Subject: Bearings for our small belt conveyors

Hello,

We build belt conveyors for parcel and packing lines. We need a pillow block bearing, greasable and sealed, to carry each end of the roller shafts. We would take 50,000 a year and can pay about 9 euros apiece.

The shafts are plain 20 mm bright bar, tolerance h9, and we don't want to machine them. They always turn the same way, at up to 1,500 rpm. Each bearing carries 1,000 N steadily, pressing down on the frame, and nine out of ten should last 20,000 hours. A jam can bring 2,500 N downward for a moment, or 1,000 N along the shaft in either direction.

The frame is fixed. Two M8 screws come up through it, 50.8 mm apart on a line square to the shaft, and stand up to 12 mm above its surface. The shaft axis must lie 33.3 mm above that surface. A hood passes 72 mm above the frame. Along the frame there is room for 75 mm, centred on the shaft, and along the shaft for 50 mm. Keep the unit under 600 g, since we ship the conveyors by parcel service.

Our frames are welded, so a shaft can sit up to 3 degrees out of line. The bearing has to accept that and still take grease. Customers fit their own grease nipples, with an R 1/8 thread, 12 mm tall and 10 mm across, and these must also clear the hood. Until then no dirt may get in.

The lines are full of cardboard dust and fibres, with temperatures from -10 to 70 °C. Nobody hoses them down. Our fitters must be able to fix the bearing to the shaft, and free it again, with ordinary hand tools.

Regards,
Conveyor purchasing

## Design

**What the shaft asks for**

The steady load sets the life: 20,000 hours at 1,500 rpm is 1.8 thousand million turns under 1,000 N. The jam sets the strength: 2,500 N down, or 1,000 N along the shaft. The 3 degrees of misalignment will shape the layout more than either load.

I start with the balls. A single row of deep-groove balls takes both load directions. Eight balls of 7.938 mm, a stock 5/16 inch size, on a 33.5 mm circle give a dynamic rating by ISO 281 of 1.3 × 59 × 8^(2/3) × 7.938^1.8 = 12.8 kN. The life is then 12.8³ million turns, or about 23,000 hours. Quarter-inch balls, even ten of them, reach only 10.1 kN and 11,300 hours. The static rating is 13.1 × 8 × 7.938² = 6.6 kN, 2.6 times the jam load.

Eight is also as many as will go in. The balls are fed in on one side with the inner ring pushed over, and the ring must then slip back between the two end balls. With eight, that gap is 25.40 mm for a groove bottom of 25.55 mm, so the outer ring needs springing by under 0.2 mm. With nine, the gap is 23.6 mm and the ring won't go.

**Tilting the whole insert**

One way to accept 3 degrees is a bearing that aligns inside itself, with a spherical outer raceway. Its seals then stay with the outer ring while the shaft tilts. A lip 9 mm from the centre would see its land move sideways by 9 × sin 3° = 0.47 mm, more than the 0.3 mm by which I can sensibly stretch it. So the outer ring gets a spherical outside and the sealed insert swivels as one piece. The sphere is 47 mm, the ISO 9628 size. With the axis 33.3 mm up, that leaves 9.8 mm to the frame surface.

The seat is ground and matched to a ring by gauge, nominally 0.003 mm tight. Friction then holds the setting and keeps the outer ring from turning. I estimate a swivel torque of 2 to 9 N m, still to be tested.

The insert has to get into that seat. A split housing with a cap would do it, but it adds two screws and two milled joint faces to every unit, and 9 euros doesn't stretch to that. I keep the housing in one piece and cast two loading slots into its front, level with the shaft. The insert goes in edge first and swings square. The slots narrow from 18 to about 17 mm and the ring is 14 mm wide. They take away about a quarter of the front half of the seat, at the sides, where a downward load doesn't press.

**An iron arch on two screws**

The screws come from below, so they go straight into blind M8 threads in the base, with 12 mm of full thread. No feet are needed. The housing is sand cast in iron, parted in its middle plane, with at least 1.5 degrees of draft. It is 65 mm long, 64 mm high and 32 mm wide at the base. The flanks lean in to 18 mm at the crown and the web is sunk inside a rim, which keeps the mass down. Only the base, the seat and its mouths, the grease groove, the port and the threads are machined.

The base is relieved by a nominal 1.2 mm between the pads, so it stands on its ends. That leaves a bridge under the seat. I take only the 18 mm web, 7.6 mm high below the grease groove, as a loose beam with the whole jam load at its middle: 2,500 × 35.5 / 4 / (18 × 7.6² / 6) = 128 MPa. Ordinary grey iron breaks at about 200 MPa, and the real bridge is wider and held at its ends. A push of 1,000 N along the shaft tries to tip the block over its 16 mm half width, which adds 1,000 × 33.3 / 16 / 2, or about 1,040 N, to each screw.

**Grease past a moving ring**

A nipple on the crown would reach 76 mm, through the hood. I turn the port 43 degrees from the top, where the nipple ends 68 mm above the frame. The port is tapped Rp 1/8, which takes the customers' R 1/8 nipples, and opens into a groove round the seat. The groove lies behind the slots, with about 1.5 mm of seat between, so grease can't leave through them.

From the groove, two 1 mm holes on opposite sides of the outer ring lead to the balls. A sideways tilt of 3 degrees moves each hole by 1.2 mm, in opposite directions, and shuts one. The other stays fully open. A hollow polyethylene plug closes the port until the nipple comes.

**Gripping a plain shaft**

Set screws through the inner ring would be simplest, but its wall is 4 mm thick and hardened, which is little thread for an M6. A tapered sleeve would need a larger ring bore and more pieces. As the shaft turns one way only, I use an eccentric collar. The ring ends in a cam 0.8 mm off centre, and the collar has a recess with the same offset. Turned by hand and then with a punch, the collar wedges after about 39 degrees on a shaft without play, and later on a slack one. The wedge is never steeper than 0.8 / 13, or 3.5 degrees, so friction holds it. Cam and recess are undercut by 7 degrees, which draws the collar toward the ring. One M6 set screw has 6.4 mm of wall to thread through and stops the collar from working back.

The rings are 100Cr6, forged, turned, hardened and ground. The collar is turned from 42CrMo4 bar that is bought tempered, so it needs no furnace.

**Keeping fibres off the lip**

A close steel shield alone would let fine dust through, and a bare rubber lip would collect fibres. I use both on each side. A nitrile lip is moulded to a steel washer and rubs the ring's 28 mm land. A steel guard in front leaves a 0.4 mm gap to the same land. The guard's rim is rolled into the outer ring and clamps the washer. The lip leans outward, so surplus grease can lift it and escape.

The cage is moulded in glass-filled polyamide and snaps over the balls from one side. That saves riveting two halves together.

**Order of assembly**

Inner ring into outer ring; balls in, ring centred, balls spaced; cage snapped on; grease. Then a washer with its lip and a guard go on each side, and the guard is rolled in. The insert is matched to a housing, passed through the slots and swung square with its grease holes level. The plug is pressed in. Last, the set screw is started in the collar and the collar hung on the cam.

**Check against the request**

- Frame and shaft: met. Axis at 33.3 mm, M8 threads 50.8 mm apart and 12 mm deep, bore 20 H7, no machining on the shaft.
- Room: met. 65 mm along the frame, 43.7 mm along the shaft, 64 mm high, and 68 mm with a nipple.
- Mass under 600 g: met, at about 500 g.
- Life of 20,000 hours: met by calculation for the balls, at about 23,000. That assumes clean grease throughout, so the regreasing interval has to be worked out before release.
- Jam of 2,500 N: met by calculation in the balls and under the seat.
- 1,000 N along the shaft: the balls may take 1,650 N, a quarter of the static rating. The collar's grip on an h9 shaft is to be tested.
- 3 degrees with greasing: met. One of the two holes may be shut, and the ring still covers port and groove: its edge comes from 6.7 to 5.5 mm off the middle, and they reach no more than 4.9 mm.
- -10 to 70 °C: within the usual range of the nitrile, polyamide and polyethylene. The plug's hold when warm is to be tested.
- Dust and fibres: to be tested.
- Hand tools: met, with a punch, a hammer and a hexagon key.
- 9 euros at 50,000 a year: not costed, so still open. Every piece and the matching of seats to rings must be priced before we release the design. The one-piece housing with cast slots, the collar from tempered bar, the snap-on cage and the stock balls and screw all help to keep the cost down.

There are weak spots that remain open. Matching seats to rings within microns takes grinding and gauging. The lips drag: I estimate 3 to 7 W for the pair at 1,500 rpm, to be tested. The port's plug holds only by three ribs on thread crests. If they let go in the warm test, a screwed plug must replace it.

design.py (build123d, millimetres) builds the pieces and their assembly, and ends with product, the parts list, where each made piece names the folder of its shop programs. Its other words: bodies: what moves as one, the first standing still; joins: how the copies of a body hold; joints: a tree, each at 0 in the pose drawn; after: joints that move first; holds_by: the pair that keeps a setting, or hand, or load; stops: copies that meet at the end of a range; couples: gears, screws, belts and cables; order: each copy with the way it comes from, and how far; show: about six seconds of the product at work; stands: false if it is held, hung or bolted down; mounted: what a wall, door or bench holds; set: formed after fitting; comes_out: pulls right out; hosted: borne by the machine named in part_of; planet: wheels on a carrier; part_of: the larger machine; carries: the load of its use; yearly: how many are made in a year; spec: the ratings, loads, sizes and flows of such a product; turn: leaves its place by turning; aside: pushed off its place meanwhile; tolerances: datums, sizes and fits that matter, by piece.

FILE: design.py
"""Tapped-base pillow block, 20 mm bore, with a sealed insert bearing and an eccentric locking collar."""
from math import asin, cos, degrees, radians, sin, tan

from build123d import *


# Housing. Like the rings it is built about the bearing's centre: z along the shaft toward the collar, y up.
AXIS_H, HEIGHT, LENGTH = 33.3, 64, 65
BASE_W, SILL_W, WEB_W = 32, 24, 18
PAD_H, PAD_GAP, RELIEF_H, RELIEF_L = 8.5, 37, 1.2, 35
PANEL_R, PANEL_CORNER, SLOT_W, MOUTH_D = 25.2, 3.5, 18, 46.8
DRAFT, PANEL_DRAFT, BLEND_R, RIM_R = 1.5, 12, 2, 1.5
PORT_ANGLE, PORT_TOP = 43, 31.2
PORT_D, PORT_PITCH = 9.728, 0.907  # Rp 1/8 to ISO 7-1, for a grease nipple
PORT_SINK, PORT_DRILL = 10.4, 8.6
BOLT_D, BOLT_SINK, BOLT_SPACING = 8, 9, 50.8  # M8 to ISO 261, for the mounting screws
BOLT_THREAD, BOLT_DRILL, BOLT_DEPTH = 15, 6.8, 19  # 12 of full thread and the tap's lead
GROOVE_Z, GROOVE_W, GROOVE_D = -3.05, 3.15, 48.4  # to 5 degrees of tilt the ring covers it and one grease hole is fully open
SEAT_GRIP = 0.003  # a swivel fit on a matched outer ring, whose friction holds the tilt until the shaft sets it
CAST_BORE, STOCK = 41, 2  # before machining

# Insert bearing, for a shaft of 20 h6 to h9
BORE, SPHERE_D, OUTER_W, INNER_W = 20, 47, 14, 34.1
EDGE, LEAD_IN = 0.3, 0.5
BALLS, BALL_D, PITCH_D, CLEARANCE = 8, 7.938, 33.5, 0.025  # 5/16 inch balls to ISO 3290, picked by gauge for this clearance
LAND_D, SHOULDER_D, INNER_RACE_R, OUTER_RACE_R = 28, 39, 4.1, 4.15
GREASE_HOLE, GREASE_Z = 1, -4  # in the middle of the shoulder, 0.5 clear of raceway and seal
CAGE_ID, CAGE_OD, CAGE_BACK, CAGE_RING, POCKET_D, CLAW_D = 30.2, 35, 4.9, 1.3, 8.1, 10
CLAW_H = 1.35  # the claws wrap 220 degrees of a ball

# Seals
GUARD_D, GUARD_KNEE, GUARD_FLAT_D, GUARD_Z, BEAD_R, RECESS_D = 37.8, 9.3, 32.4, 11.7, 0.75, 40.8
SHEET, DRAW_R, GUARD_HOLE, WASHER_HOLE, WASHER_FLAT_D, WASHER_D = 0.38, 1, 28.8, 32, 35.6, 40.6
SEAL_Z, UNDERCUT_D, UNDERCUT_Z, UNDERCUT_W = 5, 41.4, 5.35, 1.1
WASHER_Z, BOND_D, BOND_T = 7, 34, 0.8
LIP_D, LIP_Z, LIP_L, LIP_T, LIP_ANGLE = 27.4, 9, 2.6, 0.8, 45  # as moulded, 70 Shore A: it presses on the land with 2.5 N

# Eccentric lock
COLLAR_D, COLLAR_BORE, COLLAR_W, COLLAR_EDGE, OVERALL_W = 33, 20.1, 13.5, 1, 43.7
SCREW_D, SCREW_L, SCREW_ANGLE, DRIVE_D = 6, 6, 13, 5
CAM_D, CAM_L, CAM_OFFSET, CAM_TAPER, CAM_PLAY, ROOT_R, DRIVE_DEPTH = 26, 4, 0.8, 7, 0.1, 0.5, 3

# Plug
PLUG_D, PLUG_H, PLUG_LIFT = 12.5, 2, 0.2
STEM_D, STEM_L, STEM_WALL, NECK_D = 8.2, 6, 0.9, 10
RIBS, RIB_W, RIB_GRIP, RIB_LEAD = 3, 1, 0.3, 1.2  # tight in the thread's crests: 35 N push the plug in

INNER_RACE_AT = (PITCH_D - BALL_D - CLEARANCE / 2) / 2 + INNER_RACE_R
OUTER_RACE_AT = (PITCH_D + BALL_D + CLEARANCE / 2) / 2 - OUTER_RACE_R
POCKETS = PolarLocations(PITCH_D / 2, BALLS, 180 / BALLS).locations
COLLAR_FRONT = OVERALL_W - INNER_W / 2
COLLAR_BACK = COLLAR_FRONT - COLLAR_W
SCREW_Z = (COLLAR_FRONT + INNER_W / 2) / 2
CAM_DEPTH, CAM_SLOPE = INNER_W / 2 - COLLAR_BACK, tan(radians(CAM_TAPER))
LOCK_ANGLE = 2 * degrees(asin((CAM_PLAY / 2 + CAM_DEPTH * CAM_SLOPE) / (2 * CAM_OFFSET)))
PORT = Rot(0, 0, -PORT_ANGLE) * Location((0, PORT_TOP, 0), (-90, 0, 0))


def arch(radius, centre, foot, corner=0):
    """A half round on straight sides."""
    with BuildSketch() as outline:
        with BuildLine():
            Polyline((-radius, centre), (-radius, foot), (radius, foot), (radius, centre))
            ThreePointArc((radius, centre), (0, centre + radius), (-radius, centre))
        make_face()
        if corner:
            fillet(outline.vertices().group_by(Axis.Y)[0], corner)
    return outline.sketch


def make_casting():
    """The housing as it leaves the sand, parted in its middle plane."""
    flank = Plane((0, -AXIS_H, BASE_W / 2), x_dir=(1, 0, 0), z_dir=(0, (BASE_W - WEB_W) / 2, HEIGHT))
    with BuildPart() as panel:
        extrude(Pos(Z=WEB_W / 2) * arch(PANEL_R, 0, PAD_H - AXIS_H, PANEL_CORNER), BASE_W / 2)
        draft(panel.faces().filter_by(Plane.XY, reverse=True), Plane.XY.offset(WEB_W / 2), -PANEL_DRAFT)
        fillet(panel.edges().group_by(Axis.Z)[0], BLEND_R)
    with BuildPart() as part:
        # An arch that narrows from base to crown
        extrude(arch(LENGTH / 2, HEIGHT - AXIS_H - LENGTH / 2, -AXIS_H - STOCK), BASE_W, taper=DRAFT)
        split(bisect_by=flank, keep=Keep.BOTTOM)
        fillet(part.faces().filter_by(flank).edges().sort_by(Axis.Y)[1:], BLEND_R)
        # Sunken web inside the rim, and the sill between the pads
        add(panel, mode=Mode.SUBTRACT)
        with BuildSketch(Plane.XZ) as notch:
            with Locations((0, SILL_W / 2)):
                Trapezoid(PAD_GAP, (BASE_W - SILL_W) / 2 + 1, 90 + PANEL_DRAFT, align=(Align.CENTER, Align.MIN))
            fillet(notch.vertices().group_by(Axis.Y)[0], BLEND_R)
        extrude(amount=HEIGHT, mode=Mode.SUBTRACT)
        fillet(part.edges(Select.NEW).filter_by(Axis.X).sort_by(Axis.Y)[-1], BLEND_R)
        fillet(part.faces().filter_by(flank).edges().sort_by_distance((0, 0, 0))[0], RIM_R)
        # Relief under the sill, and the cast bore
        with BuildSketch():
            with Locations((0, RELIEF_H - AXIS_H)):
                RectangleRounded(RELIEF_L, PAD_H, BLEND_R, align=(Align.CENTER, Align.MAX))
            Circle(CAST_BORE / 2)
        extrude(amount=BASE_W, taper=-DRAFT, mode=Mode.SUBTRACT)
        mirror(about=Plane.XY)  # the back is like the front
        # Loading slots, from the front to the middle
        with BuildPart(mode=Mode.SUBTRACT) as slots:
            with BuildSketch(Plane.XY.offset(BASE_W / 2)) as outline:
                Circle(PANEL_R)
                Rectangle(LENGTH, SLOT_W, mode=Mode.INTERSECT)
                fillet(outline.vertices(), PANEL_CORNER)
            extrude(amount=-BASE_W / 2, taper=DRAFT)
            fillet(slots.edges().group_by(Axis.Z)[0], BLEND_R)
    return part.part


def make_housing():
    with BuildPart() as part:
        add(make_casting())
        split(bisect_by=Plane.XZ.offset(AXIS_H), keep=Keep.BOTTOM)
        # Spherical seat for the ISO 9628 outer ring, with a chamfered mouth on each side
        Sphere((SPHERE_D - SEAT_GRIP) / 2, mode=Mode.SUBTRACT)
        with Locations(Plane.XY.offset(WEB_W / 2), Plane.YX.offset(WEB_W / 2)):
            CounterSinkHole(CAST_BORE / 2, MOUTH_D / 2, WEB_W / 2, 90)
        # Grease groove behind the slots, and the port that is tapped through into it
        with Locations((0, 0, GROOVE_Z)):
            Cylinder(GROOVE_D / 2, GROOVE_W, mode=Mode.SUBTRACT)
        with Locations(PORT):
            CounterSinkHole(PORT_D / 2, PORT_SINK / 2, PORT_TOP, 90)
        # Mounting threads
        with Locations(Plane.XZ.offset(AXIS_H)), GridLocations(BOLT_SPACING, 0, 2, 1):
            Hole(BOLT_DRILL / 2, BOLT_DEPTH)
            CounterSinkHole(BOLT_D / 2, BOLT_SINK / 2, BOLT_THREAD, 90)
    return part.part


def make_outer_ring():
    top, step = UNDERCUT_Z + UNDERCUT_W, (UNDERCUT_D - RECESS_D) / 2
    with BuildPart() as part:
        with BuildSketch(Plane.XZ) as section:
            # Shoulder and undercut for a seal on each side
            Polygon((SHOULDER_D / 2, 0), (SPHERE_D, 0), (SPHERE_D, OUTER_W / 2), (RECESS_D / 2, OUTER_W / 2),
                    (RECESS_D / 2, top + step), (UNDERCUT_D / 2, top), (UNDERCUT_D / 2, UNDERCUT_Z),
                    (RECESS_D / 2, UNDERCUT_Z), (RECESS_D / 2, SEAL_Z), (SHOULDER_D / 2, SEAL_Z), align=None)
            mirror(about=Plane.XZ)
            Circle(SPHERE_D / 2, mode=Mode.INTERSECT)
            chamfer(section.vertices(Select.LAST).filter_by(lambda corner: abs(corner.Y) > SEAL_Z), EDGE)
            with Locations((OUTER_RACE_AT, 0)):
                Circle(OUTER_RACE_R, mode=Mode.SUBTRACT)
        revolve(axis=Axis.Z)
        # Two grease holes beside the raceway, level with the shaft and so out of the load zone
        with Locations(Location((0, 0, GREASE_Z), (0, 90, 0))):
            Hole(GREASE_HOLE / 2)
    return part.part


def make_inner_ring():
    with BuildPart() as part:
        with BuildSketch(Plane.XY.offset(-INNER_W / 2)):
            Circle(LAND_D / 2)
        extrude(amount=INNER_W - CAM_L)
        chamfer(part.edges().sort_by(Axis.Z)[0], LEAD_IN)
        Torus(INNER_RACE_AT, INNER_RACE_R, mode=Mode.SUBTRACT)
        # Eccentric cam, larger toward its tip
        with Locations((CAM_OFFSET, 0, (INNER_W - CAM_L) / 2)):
            Cone(CAM_D / 2 - CAM_L * CAM_SLOPE, CAM_D / 2, CAM_L)
        fillet(part.edges().group_by(Axis.Z)[-3].sort_by(SortBy.LENGTH)[0], ROOT_R)
        chamfer(part.edges().sort_by(Axis.Z)[-1], LEAD_IN)
        # Lead-in on which the front lip climbs the land
        with BuildSketch(Plane.XZ), Locations((LAND_D / 2, INNER_W / 2 - CAM_L)):
            Polygon((LEAD_IN, -2 * LEAD_IN), (LEAD_IN, ROOT_R), (-LEAD_IN, ROOT_R), (-LEAD_IN, 0), align=None)
        revolve(axis=Axis.Z, mode=Mode.SUBTRACT)
        Hole(BORE / 2)
        chamfer(part.edges(Select.LAST).filter_by(GeomType.CIRCLE), LEAD_IN)
    return part.part


def make_ball():
    with BuildPart() as part:
        Sphere(BALL_D / 2)
    return part.part


def make_cage():
    # A back ring with a pair of springy claws for each ball
    with BuildPart() as pocket:
        with BuildSketch(Plane.XZ) as section:
            Rectangle(POCKET_D, CAGE_BACK - CAGE_RING, align=(Align.CENTER, Align.MAX))
            fillet(section.vertices().group_by(Axis.Y)[0], ROOT_R)
            Circle(POCKET_D / 2)
            split(bisect_by=Plane.YZ)
        revolve(axis=Axis.Z)
    with BuildPart() as part:
        with BuildSketch(Plane.XY.offset(-CAGE_BACK)):
            Circle(CAGE_OD / 2 + CLAW_D)
        extrude(amount=CAGE_RING)
        with BuildSketch(Plane.XY.offset(-CAGE_BACK)), Locations(POCKETS):
            Circle(CLAW_D / 2)
        extrude(amount=CAGE_BACK + CLAW_H, taper=1)
        fillet(part.edges(Select.NEW).group_by(Axis.Z)[-1], ROOT_R)
        with BuildSketch(Plane.XZ), Locations(((CAGE_ID + CAGE_OD) / 4, -CAGE_BACK)):
            Trapezoid((CAGE_OD - CAGE_ID) / 2, CAGE_BACK + CLAW_H, 89, align=(Align.CENTER, Align.MIN))
        revolve(axis=Axis.Z, mode=Mode.INTERSECT)
        with Locations(POCKETS):
            add(pocket, mode=Mode.SUBTRACT)
    return part.part


def make_seal_washer():
    # A dished washer that carries the lip
    top, foot = WASHER_Z - SHEET / 2, SEAL_Z + SHEET / 2
    with BuildPart() as part:
        with BuildSketch(Plane.XZ):
            with BuildLine():
                FilletPolyline((WASHER_HOLE / 2, top), (WASHER_FLAT_D / 2, top), (GUARD_D / 2 - SHEET, foot), (WASHER_D / 2, foot), radius=DRAW_R)
            trace(line_width=SHEET)
        revolve(axis=Axis.Z)
    return part.part


def make_seal_lip():
    with BuildPart() as part:
        with BuildSketch(Plane.XZ):
            # A rim that is vulcanised to the washer's face and inner edge
            with Locations((BOND_D / 2, WASHER_Z + BOND_T)):
                RectangleRounded((BOND_D - WASHER_HOLE) / 2 + BOND_T, SHEET + BOND_T, EDGE, align=Align.MAX)
            # A lip that leans outward, clear of the guard, so that surplus grease lifts it
            with Locations(Location((LIP_D / 2, LIP_Z), -LIP_ANGLE)):
                Rectangle(LIP_L, LIP_T, align=Align.MIN)
        revolve(axis=Axis.Z)
        add(make_seal_washer(), mode=Mode.SUBTRACT)
    return part.part


def make_seal_guard(rolled=True):
    """A dished cover. Its rim stands upright until it is rolled to a bead in the outer ring's undercut."""
    half, curl = SHEET / 2, 225
    wall, floor, bead = GUARD_D / 2 - half, SEAL_Z + SHEET + half, BEAD_R - half
    with BuildPart() as part:
        with BuildSketch(Plane.XZ):
            with BuildLine():
                dish = FilletPolyline((GUARD_HOLE / 2, GUARD_Z - half), (GUARD_FLAT_D / 2, GUARD_Z - half),
                                      (wall, GUARD_KNEE), (wall, OUTER_W / 2), radius=DRAW_R)
                trough = FilletPolyline(dish @ 1, (wall, floor), ((UNDERCUT_D if rolled else WASHER_D) / 2 - BEAD_R, floor), radius=bead)
                rim = JernArc(trough @ 1, trough % 1, bead, curl if rolled else 90)
                if not rolled:
                    PolarLine(rim @ 1, bead * radians(curl - 90) + (UNDERCUT_D - WASHER_D) / 2, 90)
            trace(line_width=SHEET)
        revolve(axis=Axis.Z)
    return part.part


def make_collar():
    mouth = (CAM_D + CAM_PLAY) / 2
    with BuildPart() as part:
        with BuildSketch(Plane.XY.offset(COLLAR_BACK)):
            Circle(COLLAR_D / 2)
        extrude(amount=COLLAR_W)
        chamfer(part.edges().sort_by(Axis.Z)[-1], COLLAR_EDGE)
        # Eccentric recess, undercut like the cam
        with Locations((CAM_OFFSET, 0, COLLAR_BACK + CAM_DEPTH / 2)):
            Cone(mouth, mouth + CAM_DEPTH * CAM_SLOPE, CAM_DEPTH, mode=Mode.SUBTRACT)
        fillet(part.edges(Select.LAST).sort_by(Axis.Z)[-1], ROOT_R)
        chamfer(part.edges().group_by(Axis.Z)[0], LEAD_IN)
        Hole(COLLAR_BORE / 2)
        chamfer(part.edges(Select.LAST).filter_by(GeomType.CIRCLE), LEAD_IN)
        # M6 thread for the set screw, and the blind hole for a punch
        with Locations(Plane((COLLAR_D / 2, 0, SCREW_Z), z_dir=(1, 0, 0))):
            Hole(SCREW_D / 2, COLLAR_D / 2)
        with Locations(Plane((0, -COLLAR_D / 2, SCREW_Z), z_dir=(0, -1, 0))):
            CounterSinkHole(DRIVE_D / 2, DRIVE_D / 2 + EDGE, DRIVE_DEPTH, 90)
    return part.part


def make_set_screw():
    """ISO 4029 M6 x 6, with a 3 mm hexagon socket and a cup point."""
    with BuildPart() as part:
        Cylinder(SCREW_D / 2, SCREW_L, align=(Align.CENTER, Align.CENTER, Align.MAX))
        chamfer(part.edges().sort_by(Axis.Z)[-1], LEAD_IN)
        chamfer(part.edges().sort_by(Axis.Z)[0], 1.4)
        with Locations((0, 0, -SCREW_L)):
            Cone(1.5, 0, 0.9, align=(Align.CENTER, Align.CENTER, Align.MIN), mode=Mode.SUBTRACT)
        with BuildSketch():
            RegularPolygon(1.5, 6, major_radius=False)
        extrude(amount=-2, mode=Mode.SUBTRACT)
    return part.part


def make_plug():
    rib, tip = (PORT_DRILL + RIB_GRIP) / 2, PLUG_LIFT + PORT_SINK / 2
    with BuildPart() as part:
        # A stem that clears the thread; its ribs ride on the crests, and its wall springs in between them
        with BuildSketch():
            Circle(STEM_D / 2)
            with PolarLocations(STEM_D / 2, RIBS):
                Rectangle(STEM_D / 3, RIB_W)
        extrude(amount=-STEM_L, taper=1)
        with BuildSketch(Plane.XZ):
            Polygon((0, 0), (0, -STEM_L), (STEM_D / 2 - EDGE, -STEM_L), (rib, RIB_LEAD - STEM_L), (rib, 0), align=None)
        revolve(axis=Axis.Z, mode=Mode.INTERSECT)
        # A chamfered neck that closes the port's countersink
        with BuildSketch(Plane.XZ):
            Polygon((0, 0), (0, -tip), (NECK_D / 2, NECK_D / 2 - tip), (NECK_D / 2, 0), align=None)
        revolve(axis=Axis.Z)
        # Flat head
        with BuildSketch():
            Circle(PLUG_D / 2)
        extrude(amount=PLUG_H, taper=1)
        fillet(part.edges().sort_by(Axis.Z)[-1], EDGE)
        # Cored from below
        with BuildSketch(Plane.XY.offset(-STEM_L)):
            Circle(STEM_D / 2 - STEM_WALL)
        extrude(amount=STEM_L, taper=1, mode=Mode.SUBTRACT)
        fillet(part.edges(Select.LAST).sort_by(Axis.Z)[-1], ROOT_R)
    return part.part


if __name__ == "__main__":
    unit = Location((0, 0, AXIS_H), (90, 0, 0))
    sides = [unit, unit * Rot(0, 180, 0)]
    collar = unit * Rot(0, 0, 90 - SCREW_ANGLE)
    ball, washer, lip, guard = make_ball(), make_seal_washer(), make_seal_lip(), make_seal_guard()
    assembly = Compound(children=[
        unit * make_housing(),  # Housing-1
        unit * make_outer_ring(),  # Outer ring-1
        collar * Rot(0, 0, LOCK_ANGLE) * make_inner_ring(),  # Inner ring-1
        *[unit * pocket * ball for pocket in POCKETS],  # Ball
        unit * make_cage(),  # Cage-1
        *[side * washer for side in sides],  # Seal washer
        *[side * lip for side in sides],  # Seal lip
        *[side * guard for side in sides],  # Seal guard
        collar * make_collar(),  # Collar-1
        collar * Location((BORE / 2 + SCREW_L, 0, SCREW_Z), (0, 90, 0)) * make_set_screw(),  # Set screw-1
        unit * PORT * Pos(Z=PLUG_LIFT) * make_plug(),  # Plug-1
    ])

CENTRE, FRONT, BACK = [0, 0, AXIS_H], [0, -1, 0], [0, 1, 0]
SCREW_WAY = [sin(radians(SCREW_ANGLE)), 0, cos(radians(SCREW_ANGLE))]
PORT_WAY = [sin(radians(PORT_ANGLE)), 0, cos(radians(PORT_ANGLE))]
BALL_AT = {n: [pocket.position.X, 0, AXIS_H + pocket.position.Y] for n, pocket in enumerate(POCKETS, 1)}
SWING = {"tilt": [-29, 29], "lean": [-26, 26]}
SEAL, SIDES = ["Seal washer", "Seal lip", "Seal guard"], [(1, FRONT), (2, BACK)]
RACEWAY = "raceway: honed to Ra 0.05, round within 0.002, groove radius +/-0.01, diameter +/-0.01 and gauged for the choice of balls"

product = {
    "name": "Tapped-base pillow block bearing",
    "yearly": 50000,
    "pieces": {
        "Housing": {"folder": "housing", "material": "cast iron", "finish": "#4a4b52 paint"},
        "Outer ring": {"folder": "outer_ring", "material": "bearing steel 100Cr6", "finish": "steel"},
        "Inner ring": {"folder": "inner_ring", "material": "bearing steel 100Cr6", "finish": "steel"},
        "Ball": {"bought": f"BALL {BALL_D}"},
        "Cage": {"folder": "cage", "material": "PA6-GF30", "finish": "black plastic"},
        "Seal washer": {"folder": "seal_washer", "material": "steel DC01", "finish": "zinc steel"},
        "Seal lip": {"folder": "seal_lip", "material": "rubber NBR", "finish": "black rubber"},
        "Seal guard": {"folder": "seal_guard", "material": "steel DC01", "finish": "zinc steel", "set": True},
        "Collar": {"folder": "collar", "material": "alloy steel 42CrMo4", "finish": "zinc steel"},  # as sold, 30 HRC: locking at 15 N m puts 435 MPa in its wall
        "Set screw": {"bought": "ISO4029 M6x6 cup point socket set screw", "material": "steel", "finish": "zinc steel", "grams": 1,
                      "threads": [{"male": True, "d": SCREW_D, "pitch": 1, "from": [0, 0, 0], "to": [0, 0, -SCREW_L]}]},
        "Plug": {"folder": "plug", "material": "HDPE", "finish": "#12a05c plastic"},
    },
    "bodies": {
        "housing": ["Housing-1", "Plug-1"],
        "outer ring": ["Outer ring-1", *[f"{piece}-{side}" for piece in SEAL for side in (1, 2)]],
        "inner ring": ["Inner ring-1"],
        "cage": ["Cage-1"],
        **{f"ball {n}": [f"Ball-{n}"] for n in BALL_AT},
        "collar": ["Collar-1"],
        "set screw": ["Set screw-1"],
    },
    "joins": [["Plug-1", "Housing-1", "press"],  # its ribs grip the crests of the thread, which is drawn plain
              *[[f"Seal lip-{side}", f"Seal washer-{side}", "overmould"] for side in (1, 2)],
              *[[f"Seal guard-{side}", "Outer ring-1", "crimp"] for side in (1, 2)],  # rolled in, clamping the washer
              *[["Cage-1", f"Ball-{n}", "snap"] for n in BALL_AT]],  # once snapped in, a ball turns freely
    "joints": [
        # Rated for 5 degrees of mounting error; with no shaft in it the insert swings on until the collar meets the housing
        {"name": "align", "type": "ball", "on": "housing", "moves": "outer ring", "at": CENTRE, "axis": BACK,
         "range": {**SWING, "turn": [-180, 180]}, "holds_by": ["Outer ring-1", "Housing-1"]},
        # The balls carry the load from ring to ring; the cage only spaces them and rides on them
        {"name": "shaft", "type": "hinge", "on": "outer ring", "moves": "inner ring", "at": CENTRE, "axis": BACK},
        {"name": "orbit", "type": "hinge", "on": "outer ring", "moves": "cage", "at": CENTRE, "axis": BACK},
        *[{"name": f"ball {n}", "type": "hinge", "on": "cage", "moves": f"ball {n}", "at": at, "axis": BACK} for n, at in BALL_AT.items()],
        # The collar turns on the machine's shaft and wedges either way; it stands wedged clockwise.
        # The range is that on a shaft without play; play and tolerances add up to 15 degrees at each end
        {"name": "lock", "type": "hinge", "on": "inner ring", "moves": "collar", "at": [0, -INNER_W / 2, AXIS_H], "axis": BACK,
         "range": [-2 * LOCK_ANGLE, 0], "hosted": True, "holds_by": ["Collar-1", "Inner ring-1"], "after": {"set screw": 360}},
        # The cup meets the machine's shaft at 0 and bites into it, which stops it within half a turn
        {"name": "set screw", "type": "screw", "on": "collar", "moves": "set screw", "at": [0, -SCREW_Z, AXIS_H], "axis": SCREW_WAY,
         "pitch": 1, "range": [-180, 7 * 360], "comes_out": True},
    ],
    "stops": [*[{"joint": "lock", "at": end, "between": ["Collar-1", "Inner ring-1"]} for end in (-2 * LOCK_ANGLE, 0)],
              *[{"joint": f"align.{way}", "at": end, "between": ["Collar-1", "Housing-1"]} for way in SWING for end in SWING[way]]],
    "couples": [{"follows": "orbit", "drive": "shaft", "ratio": (1 - BALL_D / PITCH_D) / 2,
                 "between": ["Ball-1", "Outer ring-1"], "friction": True, "planet": True},
                *[{"follows": f"ball {n}", "drive": "shaft", "ratio": (BALL_D / PITCH_D - PITCH_D / BALL_D) / 2,
                   "between": [f"Ball-{n}", "Inner ring-1"], "friction": True, "planet": True} for n in BALL_AT]],

    "order": [
        {"put": ["Housing-1"]},
        # Each lip is moulded onto its washer
        *[{"group": f"seal-{side}", "steps": [{"put": [f"Seal washer-{side}"]}, {"put": [f"Seal lip-{side}"], "from": way, "travel": 5}]}
          for side, way in SIDES],
        {"group": "insert", "steps": [
            {"put": ["Outer ring-1"]},
            {"put": ["Inner ring-1"], "from": FRONT, "travel": 30},
            # The balls go in at the wide side of the gap, with the inner ring pushed aside. They lie together there
            # until the outer ring is sprung 0.2 oval and the inner one centred, and are spaced out only then
            *[{"put": [f"Ball-{n}"], "turn": {"at": CENTRE, "axis": BACK, "angle": POCKETS[n - 1].orientation.Z},
               "aside": {"Inner ring-1": [-5, 0, 0]}, "path": [[-2, 0, 0], [0, -25, 0]]} for n in sorted(BALL_AT, key=BALL_AT.get)],
            {"put": ["Cage-1"], "from": BACK, "travel": 25},  # then a charge of lithium grease
            *[{"put": [f"{piece}-{side}"], "from": way, "travel": 20} for side, way in SIDES for piece in ("@seal", "Seal guard")]]},
        # Edge first through the slots, then swung square
        {"put": ["@insert"], "turn": {"at": CENTRE, "axis": [1, 0, 0], "angle": 90}, "from": FRONT, "travel": 45},
        {"put": ["Plug-1"], "from": PORT_WAY, "travel": 10},
        {"group": "collar", "steps": [{"put": ["Collar-1"]}, {"put": ["Set screw-1"], "from": SCREW_WAY, "travel": 10}]},
        # The factory only hangs the collar on the cam; the fitter wedges it on the shaft
        {"put": ["@collar"], "turn": {"at": CENTRE, "axis": BACK, "angle": -LOCK_ANGLE}, "from": FRONT, "travel": 10},
    ],
    "show": [{"move": {"set screw": 720}, "seconds": 0.6}, {"move": {"lock": -LOCK_ANGLE}, "seconds": 0.5},
             {"move": {"align.tilt": 5}, "seconds": 0.6}, {"move": {"align.tilt": 0}, "seconds": 0.6},
             {"move": {"lock": 0}, "seconds": 0.5}, {"move": {"set screw": 0}, "seconds": 0.6},
             {"move": {"shaft": 720}, "seconds": 3, "steady": True}],
    "carries": [{"on": ["Inner ring-1"], "newtons": 6600}],  # static rating
    "stands": False,
    "mounted": ["Housing-1"],
    "part_of": "conveyor",  # or any machine that brings the shaft and the two M8 screws
    "tolerances": {
        "Housing": {"datums": [[BOLT_SPACING / 2, -AXIS_H, WEB_W / 2]],
                    "features": [{"at": [side * BOLT_SPACING / 2, BOLT_D - AXIS_H, 0], "position": 0.3} for side in (1, -1)],
                    "notes": [f"seat: sphere {SPHERE_D - SEAT_GRIP} +0/-0.011, Ra 0.8, its centre {AXIS_H} +/-0.15 above A",
                              f"match an outer ring to it by gauge, {SEAT_GRIP} +/-0.002 tight; swivel torque 2 to 9 N m"]},
        "Outer ring": {"datums": [[RECESS_D / 2 + 1, 0, -OUTER_W / 2]],
                       "features": [{"at": [side * RECESS_D / 2, 0, GREASE_Z], "d": GREASE_HOLE, "position": 0.2} for side in (1, -1)],
                       "notes": [f"outside: sphere {SPHERE_D} h5, Ra 0.8", RACEWAY]},
        "Inner ring": {"datums": [[CAM_D / 2 - 1, 0, INNER_W / 2], [BORE / 2, 0, 0]],
                       "features": [{"at": [BORE / 2, 0, 0], "size": "H7", "ra": 0.8},
                                    *[{"at": [LAND_D / 2, 0, side * LIP_Z], "size": "h8", "ra": 0.4} for side in (1, -1)]],
                       "notes": [RACEWAY]},
        "Collar": {"features": [{"at": [-COLLAR_BORE / 2, 0, SCREW_Z], "size": "H9"}]}},
    "spec": {"size": [LENGTH, OVERALL_W, HEIGHT], "grams": 500, "celsius": [-20, 100], "rpm": 5000,
             "mates": [["Housing-1", "M8"], ["Housing-1", f"holes {BOLT_SPACING}"], ["Housing-1", "G1/8"]],  # Rp 1/8, of the same sizes
             "loads": [{"on": "Inner ring-1", "newtons": 1650, "way": FRONT}],  # thrust: a quarter of the static rating
             "flows": [{"of": "grease", "bore": 1, "open": {f"align.{way}": 5},
                        "in": Vector(CENTRE) + Vector(PORT_WAY) * (PORT_TOP - STEM_L),
                        "out": [0, -GREASE_Z, AXIS_H + (SHOULDER_D + CAGE_OD) / 4]} for way in SWING]},
}
